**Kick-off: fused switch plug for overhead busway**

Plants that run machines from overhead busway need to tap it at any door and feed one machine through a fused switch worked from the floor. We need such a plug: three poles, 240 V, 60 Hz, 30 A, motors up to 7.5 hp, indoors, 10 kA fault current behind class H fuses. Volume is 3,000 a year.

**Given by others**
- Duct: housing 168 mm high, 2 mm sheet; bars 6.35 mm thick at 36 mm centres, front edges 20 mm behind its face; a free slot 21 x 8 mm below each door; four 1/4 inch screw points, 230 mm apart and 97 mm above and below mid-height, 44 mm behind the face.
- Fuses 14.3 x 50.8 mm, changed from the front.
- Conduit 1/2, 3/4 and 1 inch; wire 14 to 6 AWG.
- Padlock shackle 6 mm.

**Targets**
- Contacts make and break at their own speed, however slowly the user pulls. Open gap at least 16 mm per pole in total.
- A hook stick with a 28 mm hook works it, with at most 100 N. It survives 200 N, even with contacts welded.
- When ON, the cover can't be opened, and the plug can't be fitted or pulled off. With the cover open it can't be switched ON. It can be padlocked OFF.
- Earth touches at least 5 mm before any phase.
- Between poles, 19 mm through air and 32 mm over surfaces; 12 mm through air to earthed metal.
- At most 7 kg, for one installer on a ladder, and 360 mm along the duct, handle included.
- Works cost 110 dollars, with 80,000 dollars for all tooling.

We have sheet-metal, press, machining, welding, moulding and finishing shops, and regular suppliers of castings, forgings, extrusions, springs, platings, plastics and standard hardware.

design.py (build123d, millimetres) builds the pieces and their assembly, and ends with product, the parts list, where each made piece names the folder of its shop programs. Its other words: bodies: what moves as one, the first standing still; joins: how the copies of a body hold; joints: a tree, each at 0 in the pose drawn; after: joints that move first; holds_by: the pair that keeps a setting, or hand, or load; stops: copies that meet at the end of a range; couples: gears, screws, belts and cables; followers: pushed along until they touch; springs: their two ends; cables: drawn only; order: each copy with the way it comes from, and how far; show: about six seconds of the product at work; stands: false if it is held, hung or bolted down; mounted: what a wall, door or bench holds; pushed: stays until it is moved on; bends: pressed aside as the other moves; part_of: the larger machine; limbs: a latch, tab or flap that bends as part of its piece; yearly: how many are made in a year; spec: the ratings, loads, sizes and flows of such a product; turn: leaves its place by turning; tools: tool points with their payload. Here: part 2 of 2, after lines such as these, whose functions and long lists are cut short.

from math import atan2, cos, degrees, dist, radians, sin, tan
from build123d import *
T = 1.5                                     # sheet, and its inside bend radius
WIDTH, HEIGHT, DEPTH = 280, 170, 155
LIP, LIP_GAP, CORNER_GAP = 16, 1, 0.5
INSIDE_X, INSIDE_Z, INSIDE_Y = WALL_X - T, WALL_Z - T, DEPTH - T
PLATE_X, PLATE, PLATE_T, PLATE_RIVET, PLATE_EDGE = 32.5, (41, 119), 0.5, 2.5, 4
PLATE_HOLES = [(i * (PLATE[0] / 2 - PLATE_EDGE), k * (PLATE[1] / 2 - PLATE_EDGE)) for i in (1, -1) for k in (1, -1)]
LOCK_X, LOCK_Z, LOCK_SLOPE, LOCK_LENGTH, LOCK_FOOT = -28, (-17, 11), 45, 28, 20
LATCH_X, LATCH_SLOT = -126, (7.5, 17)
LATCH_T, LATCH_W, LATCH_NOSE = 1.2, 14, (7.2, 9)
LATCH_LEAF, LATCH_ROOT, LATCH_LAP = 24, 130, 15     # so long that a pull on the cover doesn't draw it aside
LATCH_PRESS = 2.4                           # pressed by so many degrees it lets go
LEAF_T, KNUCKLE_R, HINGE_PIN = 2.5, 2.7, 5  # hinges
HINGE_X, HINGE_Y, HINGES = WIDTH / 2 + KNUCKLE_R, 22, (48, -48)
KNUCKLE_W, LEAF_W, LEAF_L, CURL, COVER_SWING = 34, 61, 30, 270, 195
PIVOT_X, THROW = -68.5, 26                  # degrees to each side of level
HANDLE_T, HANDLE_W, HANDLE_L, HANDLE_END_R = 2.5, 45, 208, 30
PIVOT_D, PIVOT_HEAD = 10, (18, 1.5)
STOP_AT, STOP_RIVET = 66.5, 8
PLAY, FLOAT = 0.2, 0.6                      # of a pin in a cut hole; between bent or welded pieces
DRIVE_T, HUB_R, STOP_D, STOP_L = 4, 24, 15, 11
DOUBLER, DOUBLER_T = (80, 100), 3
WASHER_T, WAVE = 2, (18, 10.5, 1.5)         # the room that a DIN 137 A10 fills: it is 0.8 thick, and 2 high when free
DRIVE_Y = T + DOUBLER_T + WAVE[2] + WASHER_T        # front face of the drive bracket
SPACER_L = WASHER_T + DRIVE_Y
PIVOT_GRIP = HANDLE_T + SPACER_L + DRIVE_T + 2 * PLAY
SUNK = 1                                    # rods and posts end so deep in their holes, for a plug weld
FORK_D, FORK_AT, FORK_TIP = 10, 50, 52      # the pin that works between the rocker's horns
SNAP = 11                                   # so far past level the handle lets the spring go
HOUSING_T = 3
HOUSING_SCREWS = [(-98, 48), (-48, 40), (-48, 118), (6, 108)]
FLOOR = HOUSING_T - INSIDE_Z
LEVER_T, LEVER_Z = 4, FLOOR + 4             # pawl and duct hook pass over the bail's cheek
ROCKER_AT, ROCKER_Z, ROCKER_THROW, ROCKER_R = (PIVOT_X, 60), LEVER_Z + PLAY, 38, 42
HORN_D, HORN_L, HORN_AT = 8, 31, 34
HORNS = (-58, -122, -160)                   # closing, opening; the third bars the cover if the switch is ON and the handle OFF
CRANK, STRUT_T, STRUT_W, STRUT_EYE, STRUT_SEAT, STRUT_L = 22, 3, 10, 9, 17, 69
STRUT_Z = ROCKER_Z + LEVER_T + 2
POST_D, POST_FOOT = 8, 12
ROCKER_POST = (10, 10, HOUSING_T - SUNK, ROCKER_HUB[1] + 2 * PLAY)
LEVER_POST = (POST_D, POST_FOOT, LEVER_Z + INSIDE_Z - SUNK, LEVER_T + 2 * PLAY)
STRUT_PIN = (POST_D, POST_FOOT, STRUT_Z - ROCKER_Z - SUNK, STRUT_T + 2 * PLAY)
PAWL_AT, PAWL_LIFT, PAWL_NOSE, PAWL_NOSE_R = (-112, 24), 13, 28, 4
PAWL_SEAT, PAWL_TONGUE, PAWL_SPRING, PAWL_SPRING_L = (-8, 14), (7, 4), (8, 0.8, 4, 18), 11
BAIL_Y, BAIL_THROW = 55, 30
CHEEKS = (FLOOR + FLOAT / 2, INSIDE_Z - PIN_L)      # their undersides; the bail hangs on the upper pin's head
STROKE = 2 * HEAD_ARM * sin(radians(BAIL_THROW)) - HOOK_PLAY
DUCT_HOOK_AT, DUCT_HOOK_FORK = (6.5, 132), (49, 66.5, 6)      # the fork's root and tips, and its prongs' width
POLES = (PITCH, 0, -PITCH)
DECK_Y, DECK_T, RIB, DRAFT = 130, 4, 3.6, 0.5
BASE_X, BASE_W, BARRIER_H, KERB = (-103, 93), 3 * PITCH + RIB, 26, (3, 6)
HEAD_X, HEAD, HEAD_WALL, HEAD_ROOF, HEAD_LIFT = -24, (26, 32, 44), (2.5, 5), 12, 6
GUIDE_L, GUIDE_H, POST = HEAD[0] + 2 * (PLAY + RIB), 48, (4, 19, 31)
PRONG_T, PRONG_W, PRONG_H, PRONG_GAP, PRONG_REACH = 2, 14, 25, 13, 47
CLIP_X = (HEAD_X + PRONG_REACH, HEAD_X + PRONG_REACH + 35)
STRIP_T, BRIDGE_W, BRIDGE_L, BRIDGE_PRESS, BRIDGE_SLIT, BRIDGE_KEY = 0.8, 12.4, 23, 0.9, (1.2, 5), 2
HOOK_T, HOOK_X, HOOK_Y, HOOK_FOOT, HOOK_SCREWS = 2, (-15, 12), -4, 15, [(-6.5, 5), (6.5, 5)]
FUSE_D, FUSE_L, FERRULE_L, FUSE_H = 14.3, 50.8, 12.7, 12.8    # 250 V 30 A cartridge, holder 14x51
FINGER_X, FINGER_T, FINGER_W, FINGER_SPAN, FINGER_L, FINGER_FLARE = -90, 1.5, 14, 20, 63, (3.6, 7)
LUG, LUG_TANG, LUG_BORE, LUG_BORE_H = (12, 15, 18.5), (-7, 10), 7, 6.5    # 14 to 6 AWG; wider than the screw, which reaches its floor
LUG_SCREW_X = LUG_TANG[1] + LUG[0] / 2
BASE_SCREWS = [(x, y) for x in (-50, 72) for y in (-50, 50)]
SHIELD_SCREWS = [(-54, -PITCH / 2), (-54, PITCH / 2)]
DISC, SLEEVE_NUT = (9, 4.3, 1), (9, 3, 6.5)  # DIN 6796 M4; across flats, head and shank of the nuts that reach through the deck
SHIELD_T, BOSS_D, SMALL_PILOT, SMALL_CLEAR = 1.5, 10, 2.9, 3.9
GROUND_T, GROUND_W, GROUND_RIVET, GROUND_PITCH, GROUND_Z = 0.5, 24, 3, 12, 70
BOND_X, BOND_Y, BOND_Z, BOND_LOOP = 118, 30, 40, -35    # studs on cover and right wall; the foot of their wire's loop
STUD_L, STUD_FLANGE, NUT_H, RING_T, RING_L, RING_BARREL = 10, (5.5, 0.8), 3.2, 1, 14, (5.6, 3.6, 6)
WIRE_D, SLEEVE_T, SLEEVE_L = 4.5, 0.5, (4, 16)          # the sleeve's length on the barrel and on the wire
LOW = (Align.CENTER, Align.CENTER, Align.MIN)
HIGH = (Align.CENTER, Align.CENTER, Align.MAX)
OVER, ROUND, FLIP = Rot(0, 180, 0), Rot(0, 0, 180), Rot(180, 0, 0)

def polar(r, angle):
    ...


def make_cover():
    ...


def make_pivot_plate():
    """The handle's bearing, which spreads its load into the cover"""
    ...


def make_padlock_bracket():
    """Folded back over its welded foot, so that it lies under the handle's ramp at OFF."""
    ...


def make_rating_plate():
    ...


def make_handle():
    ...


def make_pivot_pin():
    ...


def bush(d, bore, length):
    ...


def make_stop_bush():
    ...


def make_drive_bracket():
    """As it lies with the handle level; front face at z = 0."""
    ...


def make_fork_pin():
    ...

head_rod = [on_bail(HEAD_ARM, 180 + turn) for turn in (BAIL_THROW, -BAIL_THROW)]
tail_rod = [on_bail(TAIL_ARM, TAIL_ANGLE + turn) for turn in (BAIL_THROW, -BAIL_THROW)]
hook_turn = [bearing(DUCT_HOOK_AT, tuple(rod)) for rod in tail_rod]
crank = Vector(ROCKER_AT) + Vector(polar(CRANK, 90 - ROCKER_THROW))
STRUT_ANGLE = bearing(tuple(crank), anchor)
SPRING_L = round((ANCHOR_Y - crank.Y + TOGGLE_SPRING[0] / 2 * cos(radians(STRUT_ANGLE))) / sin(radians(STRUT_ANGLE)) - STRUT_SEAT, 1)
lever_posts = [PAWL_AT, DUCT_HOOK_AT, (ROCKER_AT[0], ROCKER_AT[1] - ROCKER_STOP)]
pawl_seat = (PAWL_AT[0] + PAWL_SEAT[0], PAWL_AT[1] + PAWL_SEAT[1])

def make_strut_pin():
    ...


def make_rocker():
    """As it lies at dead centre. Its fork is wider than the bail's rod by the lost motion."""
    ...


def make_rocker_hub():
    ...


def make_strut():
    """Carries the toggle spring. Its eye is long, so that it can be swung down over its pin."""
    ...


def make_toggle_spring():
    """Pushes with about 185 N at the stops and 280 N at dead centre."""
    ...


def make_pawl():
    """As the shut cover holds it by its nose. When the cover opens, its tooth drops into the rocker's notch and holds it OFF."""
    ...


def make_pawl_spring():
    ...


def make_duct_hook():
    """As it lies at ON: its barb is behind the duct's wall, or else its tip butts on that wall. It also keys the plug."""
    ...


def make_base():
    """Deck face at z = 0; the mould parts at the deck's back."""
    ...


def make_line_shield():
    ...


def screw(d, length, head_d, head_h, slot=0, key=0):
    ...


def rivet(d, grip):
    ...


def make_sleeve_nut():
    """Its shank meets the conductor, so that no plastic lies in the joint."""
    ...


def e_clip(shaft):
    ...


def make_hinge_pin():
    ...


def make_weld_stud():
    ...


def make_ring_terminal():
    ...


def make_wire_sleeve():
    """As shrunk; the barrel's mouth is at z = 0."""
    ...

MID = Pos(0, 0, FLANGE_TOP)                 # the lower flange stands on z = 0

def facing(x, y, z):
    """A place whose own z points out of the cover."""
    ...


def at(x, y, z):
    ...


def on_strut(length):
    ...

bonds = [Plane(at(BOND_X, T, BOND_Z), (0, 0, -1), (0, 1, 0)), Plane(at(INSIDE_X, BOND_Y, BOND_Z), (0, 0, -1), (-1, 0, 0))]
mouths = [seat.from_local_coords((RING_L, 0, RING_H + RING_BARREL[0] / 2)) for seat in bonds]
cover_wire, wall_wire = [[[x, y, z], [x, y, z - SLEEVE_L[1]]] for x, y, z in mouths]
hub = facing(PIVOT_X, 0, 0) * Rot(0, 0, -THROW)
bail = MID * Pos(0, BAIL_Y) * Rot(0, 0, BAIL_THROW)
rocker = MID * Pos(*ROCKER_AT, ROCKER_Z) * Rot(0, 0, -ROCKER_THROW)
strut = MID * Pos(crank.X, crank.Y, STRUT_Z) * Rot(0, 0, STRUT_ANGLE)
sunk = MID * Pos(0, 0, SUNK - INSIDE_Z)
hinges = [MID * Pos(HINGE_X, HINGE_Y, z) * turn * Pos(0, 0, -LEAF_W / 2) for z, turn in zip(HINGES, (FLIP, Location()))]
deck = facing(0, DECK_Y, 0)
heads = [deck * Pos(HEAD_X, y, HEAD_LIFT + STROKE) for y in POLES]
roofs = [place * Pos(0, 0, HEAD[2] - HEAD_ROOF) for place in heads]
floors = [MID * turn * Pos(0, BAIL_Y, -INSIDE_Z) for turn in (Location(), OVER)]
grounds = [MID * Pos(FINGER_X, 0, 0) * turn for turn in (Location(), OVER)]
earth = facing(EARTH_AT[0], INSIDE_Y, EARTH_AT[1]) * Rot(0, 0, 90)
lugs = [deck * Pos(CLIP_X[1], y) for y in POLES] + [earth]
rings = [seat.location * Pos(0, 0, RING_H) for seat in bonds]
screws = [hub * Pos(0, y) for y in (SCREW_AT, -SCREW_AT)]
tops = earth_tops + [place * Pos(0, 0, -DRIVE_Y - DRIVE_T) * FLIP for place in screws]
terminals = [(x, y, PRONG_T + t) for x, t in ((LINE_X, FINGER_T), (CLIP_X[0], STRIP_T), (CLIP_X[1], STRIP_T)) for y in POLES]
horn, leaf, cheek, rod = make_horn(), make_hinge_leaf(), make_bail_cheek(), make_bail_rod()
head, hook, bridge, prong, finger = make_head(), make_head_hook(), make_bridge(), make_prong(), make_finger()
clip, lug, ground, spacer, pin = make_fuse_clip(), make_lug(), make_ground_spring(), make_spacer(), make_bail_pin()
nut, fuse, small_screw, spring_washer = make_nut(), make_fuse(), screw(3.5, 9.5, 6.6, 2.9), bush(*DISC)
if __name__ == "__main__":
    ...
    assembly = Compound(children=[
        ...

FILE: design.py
        rocker * make_rocker(),  # Rocker-1
        rocker * Pos(0, 0, FLOOR - ROCKER_Z) * make_rocker_hub(),  # Rocker hub-1
        *[rocker * Pos(*polar(HORN_AT, angle), SUNK) * horn for angle in HORNS],  # Horn
        rocker * Pos(0, CRANK, SUNK) * make_strut_pin(),  # Strut pin-1
        sunk * Pos(*ROCKER_AT, sum(ROCKER_POST[2:])) * e_clip(ROCKER_POST[0]),  # Rocker clip-1
        strut * make_strut(),  # Strut-1
        strut * Pos(STRUT_SEAT, 0, STRUT_T / 2) * Rot(0, 90, 0) * make_toggle_spring(),  # Toggle spring-1
        MID * Pos(*PAWL_AT, LEVER_Z) * make_pawl(),  # Pawl-1
        MID * Pos(*pawl_seat, LEVER_Z + LEVER_T / 2) * Rot(0, -90, 0) * make_pawl_spring(),  # Pawl spring-1
        MID * Pos(*DUCT_HOOK_AT, LEVER_Z) * Rot(0, 0, hook_turn[0] - hook_turn[1]) * make_duct_hook(),  # Duct hook-1
        *[place * e_clip(POST_D) for place in [sunk * Pos(*p, sum(LEVER_POST[2:])) for p in lever_posts[:2]] + [strut * Pos(0, 0, STRUT_PIN[3])]],  # Lever clip
        *[place * ground for place in grounds],  # Ground spring
        *[place * Pos(x * GROUND_PITCH / 2, INSIDE_Y, GROUND_Z) * Rot(90, 0, 0) * rivet(GROUND_RIVET, 2 * T + GROUND_T) for place in grounds for x in (1, -1)],  # Ground rivet
        earth * Pos(0, 0, -T) * Cylinder(2, 10, align=LOW),  # Earth stud-1
        *[seat.location * make_weld_stud() for seat in bonds],  # Bond stud
        *[place * Pos(0, 0, -NUT_H) * nut for place in rings],  # Seat nut
        *[place * make_ring_terminal() for place in rings],  # Ring terminal
        *[Pos(mouth) * FLIP * make_wire_sleeve() for mouth in mouths],  # Wire sleeve
        deck * make_base(),  # Base-1
        *[facing(x, DEPTH, z) * FLIP * screw(4.2, 13, 8, 3.5) for x, z in BASE_SCREWS],  # Base screw
        *[deck * Pos(HEAD_X, y) * turn * prong for turn in (ROUND, Location()) for y in POLES],  # Prong
        *[deck * Pos(FINGER_X, y, PRONG_T) * finger for y in POLES],  # Finger
        *[deck * Pos(x, y, PRONG_T) * turn * clip for x, turn in zip(CLIP_X, (ROUND, Location())) for y in POLES],  # Fuse clip
        *[place * lug for place in lugs],  # Lug
        *[place * Pos(LUG_SCREW_X, 0, LUG[2] + 4) * Cylinder(3, 16, align=HIGH) for place in lugs],  # Lug screw
        *[place * spring_washer for place in [deck * Pos(p) for p in terminals] + tops],  # Spring washer
        *[deck * Pos(x, y, h + DISC[2]) * screw(4, 12, 8, 3.1) for x, y, h in terminals],  # Terminal screw
        *[deck * Pos(x, y, -DECK_T) * make_sleeve_nut() for x, y, _ in terminals],  # Sleeve nut
        *[place * Pos(0, 0, DISC[2]) * nut for place in tops],  # Nut
        *[deck * Pos(sum(CLIP_X) / 2, y, PRONG_T + FUSE_H) * Rot(0, 90, 0) * fuse for y in POLES],  # Fuse
        deck * Pos(0, 0, BARRIER_H) * make_line_shield(),  # Line shield-1
        *[deck * Pos(x, y, BARRIER_H + SHIELD_T) * small_screw for x, y in SHIELD_SCREWS],  # Shield screw
        *[place * head for place in heads],  # Head
        *[place * bridge for place in roofs],  # Bridge
        *[place * Pos(0, 0, -STRIP_T) * FLIP * small_screw for place in roofs],  # Bridge screw
        *[place * Pos(0, 0, HEAD[2]) * hook for place in heads],  # Head hook
        *[place * Pos(x, y, HEAD[2] + HOOK_T) * small_screw for place in heads for x, y in HOOK_SCREWS],  # Hook screw
        *[bail * Pos(0, 0, z) * cheek for z in CHEEKS],  # Bail cheek
        *[MID * Pos(p.X, p.Y, CHEEKS[0] + SUNK) * rod for p in (tail_rod[0], head_rod[0])],  # Bail rod
        *[place * Pos(0, 0, z) * pin for place, z in zip(floors, (HOUSING_T, 0))],  # Bail pin
        *[place * Pos(0, 0, -T) * FLIP * screw(5, 12, 9.5, 2.75, key=3) for place in floors],  # Bail screw
        MID * make_cover(),  # Cover-1
        facing(PIVOT_X, T + DOUBLER_T, 0) * make_pivot_plate(),  # Pivot plate-1
        *[place * make_hinge_pin() for place in hinges],  # Hinge pin
        *[place * Pos(0, 0, LEAF_W + 2 * PLAY) * ROUND * e_clip(HINGE_PIN) for place in hinges],  # Hinge clip
        MID * Pos(LOCK_X, 0, LOCK_Z[1]) * FLIP * make_padlock_bracket(),  # Padlock bracket-1
        facing(PLATE_X, 0, 0) * make_rating_plate(),  # Rating plate-1
        *[facing(PLATE_X + x, -PLATE_T, z) * rivet(PLATE_RIVET, T + PLATE_T) for x, z in PLATE_HOLES],  # Plate rivet
        facing(PIVOT_X, T + STOP_L, -STOP_AT) * make_stop_bush(),  # Stop bush-1
        facing(PIVOT_X, 0, -STOP_AT) * rivet(STOP_RIVET, T + STOP_L),  # Stop rivet-1
        hub * Pos(0, 0, WASHER_T) * make_handle(),  # Handle-1
        hub * Pos(0, 0, WASHER_T + HANDLE_T) * make_pivot_pin(),  # Pivot pin-1
        *[hub * Pos(0, 0, z) * bush(20, 10.5, WASHER_T) for z in (0, -DRIVE_Y)],  # Thrust washer
        hub * Pos(0, 0, WASHER_T - DRIVE_Y) * bush(*WAVE),  # Wave washer-1
        *[place * Pos(0, 0, SPACER_L / 2 - DRIVE_Y) * spacer for place in screws],  # Spacer
        hub * Pos(0, 0, -DRIVE_Y) * make_drive_bracket(),  # Drive bracket-1
        hub * Pos(0, -FORK_AT, -FORK_TIP) * make_fork_pin(),  # Fork pin-1
        *[place * Pos(0, 0, WASHER_T + HANDLE_T) * Rot(0, 0, 90) * screw(4, 25, 8, 2.4, slot=1.2) for place in screws],  # Handle screw
        hub * Pos(0, 0, WASHER_T + HANDLE_T - PIVOT_GRIP) * FLIP * e_clip(PIVOT_D),  # Pivot clip-1
    ])


def copies(name, *numbers):
    return [f"{name}-{n}" for n in numbers]


def made(name, material, finish, **more):
    return {name: {"folder": name.lower().replace(" ", "_"), "material": material, "finish": finish, **more}}


def put(names, way=None, travel=40):
    names = [names] if isinstance(names, str) else names
    return {"put": names, "from": way, "travel": travel} if way else {"put": names}


GREY, STEEL = "#9a9ea4 paint", "steel DC01"
AHEAD, BACK, UP, DOWN, LEFT, RIGHT = [0, -1, 0], [0, 1, 0], [0, 0, 1], [0, 0, -1], [-1, 0, 0], [1, 0, 0]
THREE, FOUR, NINE = range(1, 4), range(1, 5), range(1, 10)

product = {
    "name": "Fusible busway switch plug, 30 A, 240 V",
    "yearly": 3000,
    "pieces": {
        **made("Box", STEEL, GREY),
        **made("Left wall", STEEL, GREY),
        **made("Right wall", STEEL, GREY),
        **made("Mounting flange", STEEL, GREY),
        **made("Lower flange", STEEL, GREY),
        **made("Hinge leaf", STEEL, GREY),
        **made("Cover", STEEL, GREY),
        **made("Pivot plate", "structural steel S355", GREY),
        **made("Padlock bracket", STEEL, GREY),
        **made("Latch", "stainless steel 304", "stainless steel"),     # quarter-hard strip
        **made("Rating plate", "aluminium 5052-H32", "aluminium"),
        **made("Handle", "mild steel S235", "zinc steel"),
        **made("Pivot pin", "free-cutting steel 11SMnPb30", "zinc steel"),
        **made("Spacer", "free-cutting steel 11SMnPb30", "zinc steel"),
        **made("Stop bush", "free-cutting steel 11SMnPb30", "zinc steel"),
        **made("Drive bracket", "mild steel S235", "zinc steel"),
        **made("Fork pin", "structural steel S355", "zinc steel"),
        **made("Spring housing", "mild steel S235", "zinc steel",
               threads=[{"male": False, "d": 5, "pitch": 0.8, "from": [*p, 0], "to": [*p, HOUSING_T]} for p in HOUSING_SCREWS]),
        **made("Rocker post", "structural steel S355", "zinc steel"),
        **made("Lever post", "structural steel S355", "zinc steel"),
        **made("Stop pin", "structural steel S355", "zinc steel"),
        **made("Rocker", "structural steel S355", "zinc steel"),
        **made("Rocker hub", "structural steel S355", "zinc steel"),
        **made("Horn", "structural steel S355", "zinc steel"),
        **made("Strut pin", "structural steel S355", "zinc steel"),
        **made("Strut", "mild steel S235", "zinc steel"),
        **made("Pawl", "mild steel S235", "zinc steel"),
        **made("Pawl spring", "spring steel", "steel"),
        **made("Duct hook", "mild steel S235", "zinc steel"),
        **made("Bail cheek", "mild steel S235", "zinc steel"),
        **made("Bail rod", "structural steel S355", "zinc steel"),
        **made("Bail pin", "free-cutting steel 11SMnPb30", "zinc steel"),
        **made("Toggle spring", "spring steel", "steel"),
        **made("Base", "BMC", "#2b2b2b plastic"),
        **made("Head", "BMC", "#8c2f23 plastic"),
        **made("Head hook", "mild steel S235", "zinc steel"),
        # Bridges and fingers are of mill-hardened strip, which yields at about 750 MPa
        **made("Bridge", "beryllium copper", "silver", flexible=True),
        **made("Prong", "copper ETP", "silver"),
        **made("Finger", "beryllium copper", "silver"),
        **made("Fuse clip", "phosphor bronze", "tin", flexible=True),
        **made("Lug", "aluminium 6061-T6", "tin"),
        **made("Ground spring", "stainless spring steel 301", "stainless steel"),
        **made("Line shield", "vulcanised fibre", "#7a4a3a plastic"),
        # a fibre tube with brass ferrules
        "Fuse": {"bought": "class H cartridge fuse 250 V 30 A 2.5 W, 14.3 x 50.8", "finish": "brass", "material": "brass", "grams": 16},
        "Handle screw": {"bought": "slotted pan head screw ISO 1580 M4x25 8.8 with a locking patch", "finish": "zinc steel", "material": "steel", "grams": 3,
                         "threads": [{"male": True, "d": 4, "pitch": 0.7, "from": [0, 0, 0], "to": [0, 0, -25]}]},
        "Bail screw": {"bought": "button head screw ISO 7380 M5x12 with a locking patch", "finish": "zinc steel", "material": "steel", "grams": 2,
                       "threads": [{"male": True, "d": 5, "pitch": 0.8, "from": [0, 0, 0], "to": [0, 0, -12]}]},
        "Housing screw": {"bought": "button head screw ISO 7380 M5x6 with a locking patch", "finish": "zinc steel", "material": "steel", "grams": 2,
                          "threads": [{"male": True, "d": 5, "pitch": 0.8, "from": [0, 0, 0], "to": [0, 0, -6]}]},
        "Sleeve nut": {"bought": "hexagon sleeve nut M4, shank 6.5 x 4", "finish": "zinc steel", "material": "steel", "grams": 2,
                       "threads": [{"male": False, "d": 4, "pitch": 0.7, "from": [0, 0, -SLEEVE_NUT[1]], "to": [0, 0, DECK_T]}]},
        "Spring washer": {"bought": "conical spring washer DIN 6796 M4", "finish": "blackened steel", "material": "spring steel", "grams": 0.4},
        "Wave washer": {"bought": "curved spring washer DIN 137 A10, 0.8 thick, 2 high when free", "finish": "blackened steel", "material": "spring steel", "grams": 1},
        "Hinge pin": {"bought": "grooved clevis pin 5x65", "finish": "zinc steel", "material": "steel", "grams": 11},
        "Bond stud": {"bought": "weld stud ISO 13918 PT M4x10", "finish": "copper", "material": "steel", "grams": 1,
                      "threads": [{"male": True, "d": 4, "pitch": 0.7, "from": [0, 0, STUD_FLANGE[1]], "to": [0, 0, STUD_L]}]},
        "Ring terminal": {"bought": "ring terminal DIN 46234 4-6, crimped on the earth wire", "finish": "tin", "material": "copper", "grams": 1},
        "Wire sleeve": {"bought": "heat-shrink sleeve 6.4/3.2, 20 long", "finish": "black plastic", "material": "LDPE", "grams": 0.3},
        "Ground rivet": {"bought": "RIVET 3x3.5"},
        "Earth stud": {"bought": "STUD M4x10"},
        "Base screw": {"bought": "TAPPING 4.2x13"},
        "Lug screw": {"bought": "ISO4026 M6x16"},
        "Terminal screw": {"bought": "ISO7045 M4x12"},
        "Nut": {"bought": "ISO4032 M4"},
        "Seat nut": {"bought": "ISO4032 M4"},
        "Shield screw": {"bought": "TAPPING 3.5x9.5"},
        "Bridge screw": {"bought": "TAPPING 3.5x9.5"},
        "Hook screw": {"bought": "TAPPING 3.5x9.5"},
        "Plate rivet": {"bought": "RIVET 2.5x2"},
        "Stop rivet": {"bought": "RIVET 8x12.5"},
        "Thrust washer": {"bought": "ISO7089 M10"},
        "Pivot clip": {"bought": "DIN6799 8"},
        "Rocker clip": {"bought": "DIN6799 8"},
        "Lever clip": {"bought": "DIN6799 7"},
        "Hinge clip": {"bought": "DIN6799 4"},
    },
    "bodies": {
        "box": ["Box-1"],
        "cover": ["Cover-1", "Pivot plate-1", "Padlock bracket-1", "Rating plate-1", "Stop bush-1", "Stop rivet-1", *copies("Plate rivet", *FOUR),
                  "Bond stud-1", "Seat nut-1", "Ring terminal-1", "Wire sleeve-1", "Spring washer-11", "Nut-2"],
        "handle": ["Handle-1", "Pivot pin-1", "Wave washer-1", "Drive bracket-1", "Pivot clip-1", "Fork pin-1", *copies("Thrust washer", 1, 2),
                   *copies("Spacer", 1, 2), *copies("Handle screw", 1, 2), *copies("Spring washer", 13, 14), *copies("Nut", 4, 5)],
        "rocker": ["Rocker-1", "Rocker hub-1", "Strut pin-1", "Lever clip-3", *copies("Horn", *THREE)],
        "strut": ["Strut-1"],
        "pawl": ["Pawl-1"],
        "duct hook": ["Duct hook-1"],
        "bail": copies("Bail cheek", 1, 2) + copies("Bail rod", 1, 2),
        **{f"head {n}": [f"Head-{n}", f"Bridge-{n}", f"Bridge screw-{n}", f"Head hook-{n}", *copies("Hook screw", 2 * n - 1, 2 * n)] for n in THREE},
    },
    "joins": [
        # spot welds
        *[[name, "Box-1", "weld"] for name in ("Left wall-1", "Right wall-1", "Mounting flange-1", "Lower flange-1")],
        *[[name, "Right wall-1", "weld"] for name in copies("Hinge leaf", 1, 2)],
        ["Latch-1", "Left wall-1", "weld"],
        ["Padlock bracket-1", "Cover-1", "weld"],
        ["Pivot plate-1", "Cover-1", "weld"],
        # stud welds
        ["Bond stud-1", "Cover-1", "weld"],
        ["Bond stud-2", "Right wall-1", "weld"],
        # plug welds, dressed flush
        *[[rod, cheek, "weld"] for rod in copies("Bail rod", 1, 2) for cheek in copies("Bail cheek", 1, 2)],
        ["Fork pin-1", "Drive bracket-1", "weld"],
        *[[name, "Spring housing-1", "weld"] for name in ("Rocker post-1", "Stop pin-1", *copies("Lever post", *THREE))],
        *[[name, "Rocker-1", "weld"] for name in ("Strut pin-1", *copies("Horn", *THREE))],
        # fillet weld
        ["Rocker hub-1", "Rocker-1", "weld"],
        # clinched
        ["Earth stud-1", "Box-1", "press"],
        # shrunk on
        *[[f"Wire sleeve-{n}", f"Ring terminal-{n}", "press"] for n in (1, 2)],
        # sprung
        *[[f"Fuse-{n}", f"Fuse clip-{n + k}", "clamp"] for n in THREE for k in (0, 3)],
    ],
    "joints": [
        {"name": "cover", "type": "hinge", "on": "box", "moves": "cover", "at": at(HINGE_X, HINGE_Y, 0), "axis": UP,
         "range": [0, COVER_SWING], "after": {"latch": LATCH_PRESS}, "holds_by": "hand"},
        {"name": "handle", "type": "hinge", "on": "cover", "moves": "handle", "at": at(PIVOT_X, 0, 0), "axis": AHEAD,
         "range": [0, 2 * THROW], "holds_by": ["Wave washer-1", "Pivot plate-1"]},
        {"name": "rocker", "type": "hinge", "on": "box", "moves": "rocker", "at": at(*ROCKER_AT, ROCKER_Z), "axis": UP, "range": [0, 2 * ROCKER_THROW]},
        {"name": "strut", "type": "hinge", "on": "rocker", "moves": "strut", "at": at(crank.X, crank.Y, STRUT_Z), "axis": DOWN},
        {"name": "pawl", "type": "hinge", "on": "box", "moves": "pawl", "at": at(*PAWL_AT, LEVER_Z), "axis": DOWN, "range": [0, PAWL_LIFT]},
        {"name": "duct hook", "type": "hinge", "on": "box", "moves": "duct hook", "at": at(*DUCT_HOOK_AT, LEVER_Z), "axis": UP},
        {"name": "bail", "type": "hinge", "on": "box", "moves": "bail", "at": at(0, BAIL_Y, 0), "axis": DOWN, "range": [0, 2 * BAIL_THROW]},
        *[{"name": f"head {n}", "type": "slide", "on": "box", "moves": f"head {n}", "at": at(HEAD_X, DECK_Y - GUIDE_H, z), "axis": BACK, "range": [0, STROKE]}
          for n, z in zip(THREE, POLES)],
    ],
    "limbs": [{"name": "latch", "of": "Latch-1", "box": [[-WIDTH / 2, -LIP, -LATCH_LEAF], [LATCH_X + 10, LATCH_ROOT - 1, LATCH_LEAF]],
               "at": [-INSIDE_X + LATCH_T / 2, LATCH_ROOT - 1, 0], "axis": DOWN, "range": [0, LATCH_PRESS]}],
    "stops": [
        {"joint": "cover", "at": 0, "between": ["Cover-1", "Left wall-1"]},
        # On the duct, the handle's left eye lands on the housing a degree later and takes a further push
        {"joint": "cover", "at": COVER_SWING, "between": ["Cover-1", "Hinge leaf-1"]},
        *[{"joint": "handle", "at": end, "between": ["Drive bracket-1", "Stop bush-1"]} for end in (0, 2 * THROW)],
        *[{"joint": "rocker", "at": end, "between": ["Rocker-1", "Lever post-3"]} for end in (0, 2 * ROCKER_THROW)],
        *[{"joint": "bail", "at": end, "between": ["Bail cheek-1", "Stop pin-1"]} for end in (0, 2 * BAIL_THROW)],
    ],
    "followers": [
        *[{"joint": "rocker", "between": [horn, "Fork pin-1"], "pushed": True} for horn in copies("Horn", 1, 2)],
        {"joint": "strut", "between": ["Strut-1", "Spring housing-1"], "pushed": True},
        {"joint": "bail", "between": ["Bail rod-2", "Rocker-1"], "pushed": True},
        {"joint": "duct hook", "between": ["Duct hook-1", "Bail rod-1"], "pushed": True},
        {"joint": "pawl", "between": ["Pawl-1", "Cover-1", "Rocker-1"], "toward": 1},
    ],
    "couples": [{"follows": f"head {n}", "drive": "bail", "ratio": STROKE / (2 * BAIL_THROW), "between": [f"Head hook-{n}", "Bail rod-2"]}
                for n in THREE],
    "bends": [[f"Bridge-{n}", f"Prong-{n + k}"] for n in THREE for k in (0, 3)],
    "springs": [
        {"copy": "Toggle spring-1", "from": ["strut", on_strut(STRUT_SEAT)], "to": ["box", on_strut(STRUT_SEAT + SPRING_L)]},
        {"copy": "Pawl spring-1", "from": ["pawl", at(*pawl_seat, LEVER_Z + LEVER_T / 2)],
         "to": ["box", at(pawl_seat[0] - PAWL_SPRING_L, pawl_seat[1], LEVER_Z + LEVER_T / 2)]},
    ],
    # The cover's earth wire, 6 mm2, hangs in a loop that lets it swing fully.
    "cables": [{"d": WIRE_D, "finish": "green plastic", "through": [
        *[["cover", point, DOWN] for point in cover_wire], ["box", at((BOND_X + INSIDE_X) / 2, BOND_Y / 2, BOND_LOOP), BACK],
        *[["box", point, UP] for point in reversed(wall_wire)]]}],
    "order": [
        put("Box-1"),
        put("Mounting flange-1", BACK), put("Lower flange-1", BACK),
        {"group": "left wall", "steps": [put("Left wall-1"), put("Latch-1", RIGHT)]},
        put("@left wall", LEFT),
        {"group": "right wall", "steps": [put("Right wall-1"), put(copies("Hinge leaf", 1, 2), RIGHT), put("Bond stud-2", LEFT)]},
        put("@right wall", RIGHT),
        put(copies("Ground spring", 1, 2), BACK, 60),
        put(copies("Ground rivet", *FOUR), BACK, 60),
        put("Earth stud-1", BACK, 60),
        put("Lug-4", AHEAD, 170), put("Spring washer-10", AHEAD, 170), put("Nut-1", AHEAD, 170), put("Lug screw-4", AHEAD, 170),
        {"group": "interior", "steps": [
            put("Base-1"),
            put(copies("Prong", *range(1, 7)), AHEAD, 60),
            put(copies("Lug", *THREE), AHEAD, 60),
            put(copies("Finger", *THREE), AHEAD, 130),
            put(copies("Fuse clip", *range(1, 7)), AHEAD, 60),
            put(copies("Sleeve nut", *NINE), BACK),
            put(copies("Spring washer", *NINE), AHEAD, 60),
            put(copies("Terminal screw", *NINE), AHEAD, 60),
            put(copies("Lug screw", *THREE), AHEAD, 60),
            put("Line shield-1", AHEAD),
            put(copies("Shield screw", 1, 2), AHEAD)]},
        put("@interior", AHEAD, 220),
        put(copies("Base screw", *FOUR), BACK, 70),
        {"group": "rocker", "steps": [put("Rocker-1"), put("Rocker hub-1", UP), put("Strut pin-1", UP), put(copies("Horn", *THREE), UP)]},
        {"group": "strut", "steps": [put("Strut-1"), put("Toggle spring-1", [*polar(1, STRUT_ANGLE), 0], 70)]},
        {"group": "pawl", "steps": [put("Pawl-1"), put("Pawl spring-1", LEFT)]},
        {"group": "bail", "steps": [put("Bail cheek-1"), put(copies("Bail rod", 1, 2), UP), put("Bail cheek-2", UP)]},
        *[{"group": f"head {n}", "steps": [
            put(f"Head-{n}"), put(f"Bridge-{n}", BACK), put(f"Bridge screw-{n}", BACK, 50),
            put(f"Head hook-{n}", AHEAD), put(copies("Hook screw", 2 * n - 1, 2 * n), AHEAD)]} for n in THREE],
        {"group": "mechanism", "steps": [
            put("Spring housing-1"), put(["Rocker post-1", "Stop pin-1", *copies("Lever post", *THREE)], UP),
            put("@bail", UP), put("Bail pin-1", UP, 12),
            {"put": ["@rocker"], "path": [[0, 0, 26], [-50, 25, 0]]}, put("@pawl", UP),
            {"put": ["Duct hook-1"], "path": [[0, 0, 12], [*polar(-40, hook_turn[0]), 0]]},
            put("Rocker clip-1", LEFT, 12), put(copies("Lever clip", 1, 2), LEFT, 12),
            # pushed through the tab against its spring, then swung down over its pin
            {"put": ["@strut"], "turn": {"at": on_strut(STRUT_SEAT + SPRING_L + HOUSING_T), "axis": [*polar(1, STRUT_ANGLE + 90), 0], "angle": 7},
             "path": [[*polar(-12, STRUT_ANGLE), 1.5], [0, 0, 50]]},
            put("Lever clip-3", [*polar(-1, STRUT_ANGLE), 0], 10),
            *[put(f"@head {n}", LEFT) for n in THREE]]},
        put("@mechanism", AHEAD, 200),
        put(copies("Housing screw", *FOUR), DOWN), put("Bail pin-2", DOWN, 12),
        put("Bail screw-1", DOWN), put("Bail screw-2", UP),
        put(copies("Fuse", *THREE), AHEAD, 140),
        *[{"group": f"wire end {n}", "steps": [put(f"Ring terminal-{n}"), put(f"Wire sleeve-{n}", DOWN)]} for n in (1, 2)],
        {"group": "fork", "steps": [put("Drive bracket-1"), put("Fork pin-1", BACK)]},
        {"group": "cover", "steps": [
            put("Cover-1"), put("Pivot plate-1", BACK), put("Padlock bracket-1", AHEAD), put("Bond stud-1", BACK),
            put("Seat nut-1", BACK), put("@wire end 1", BACK), put("Spring washer-11", BACK), put("Nut-2", BACK),
            put("Rating plate-1", AHEAD), put(copies("Plate rivet", *FOUR), AHEAD),
            put("Stop bush-1", BACK), put("Stop rivet-1", AHEAD),
            put("Thrust washer-1", AHEAD), put("Handle-1", AHEAD), put("Pivot pin-1", AHEAD),
            put("Wave washer-1", BACK), put("Thrust washer-2", BACK), put(copies("Spacer", 1, 2), BACK),
            put("@fork", BACK), put("Pivot clip-1", LEFT, 20), put(copies("Handle screw", 1, 2), AHEAD),
            put(copies("Spring washer", 13, 14), BACK), put(copies("Nut", 4, 5), BACK)]},
        put("Seat nut-2", LEFT), put("@wire end 2", LEFT), put("Spring washer-12", LEFT), put("Nut-3", LEFT),
        put("@cover", AHEAD, 70),
        put("Hinge pin-1", UP, 70), put("Hinge pin-2", DOWN, 70), put(copies("Hinge clip", 1, 2), RIGHT, 20),
    ],
    "show": [
        {"move": {"handle": THROW + SNAP}, "seconds": 1.2},
        {"move": {"handle": 2 * THROW, "rocker": 2 * ROCKER_THROW}, "seconds": 0.9},
        {"move": {"handle": THROW - SNAP}, "seconds": 1.2},
        {"move": {"handle": 0, "rocker": 0}, "seconds": 0.9},
        {"move": {"latch": LATCH_PRESS}, "seconds": 0.4},
        {"move": {"cover": 110}, "seconds": 1.6},
        {"move": {"cover": 0}, "seconds": 1.4},
        {"move": {"latch": 0}, "seconds": 0.3},
    ],
    "stands": False,
    "mounted": ["Mounting flange-1", "Lower flange-1"],
    "part_of": "plug-in busway",
    "spec": {
        "volts": 240, "amps": 30, "hz": 60, "ka": 10, "watts_lost": 12, "cooling": "natural air", "ip": 20, "bil_kv": 4, "grams": 6300,
        "mates": [["Base-1", "holder 14x51", at(sum(CLIP_X) / 2, DECK_Y - PRONG_T - FUSE_H, 0), RIGHT], ["Fuse-2", "fuse 14x51"],
                  ["Finger-2", "busway bar 6.35"], ["Mounting flange-1", "busway housing"], ["Box-1", "conduit knockout"]],
        "swap": {"pull": AHEAD, "grip": "Fuse-2", "release": "latch", "live": False, "tools": True},     # a fuse puller
        "work": [{"drive": "handle", "by": "hand", "out": "head 2", "travel": STROKE, "newtons": 50}],
        "loads": [{"joint": "handle", "newtons": 200}],
    },
}
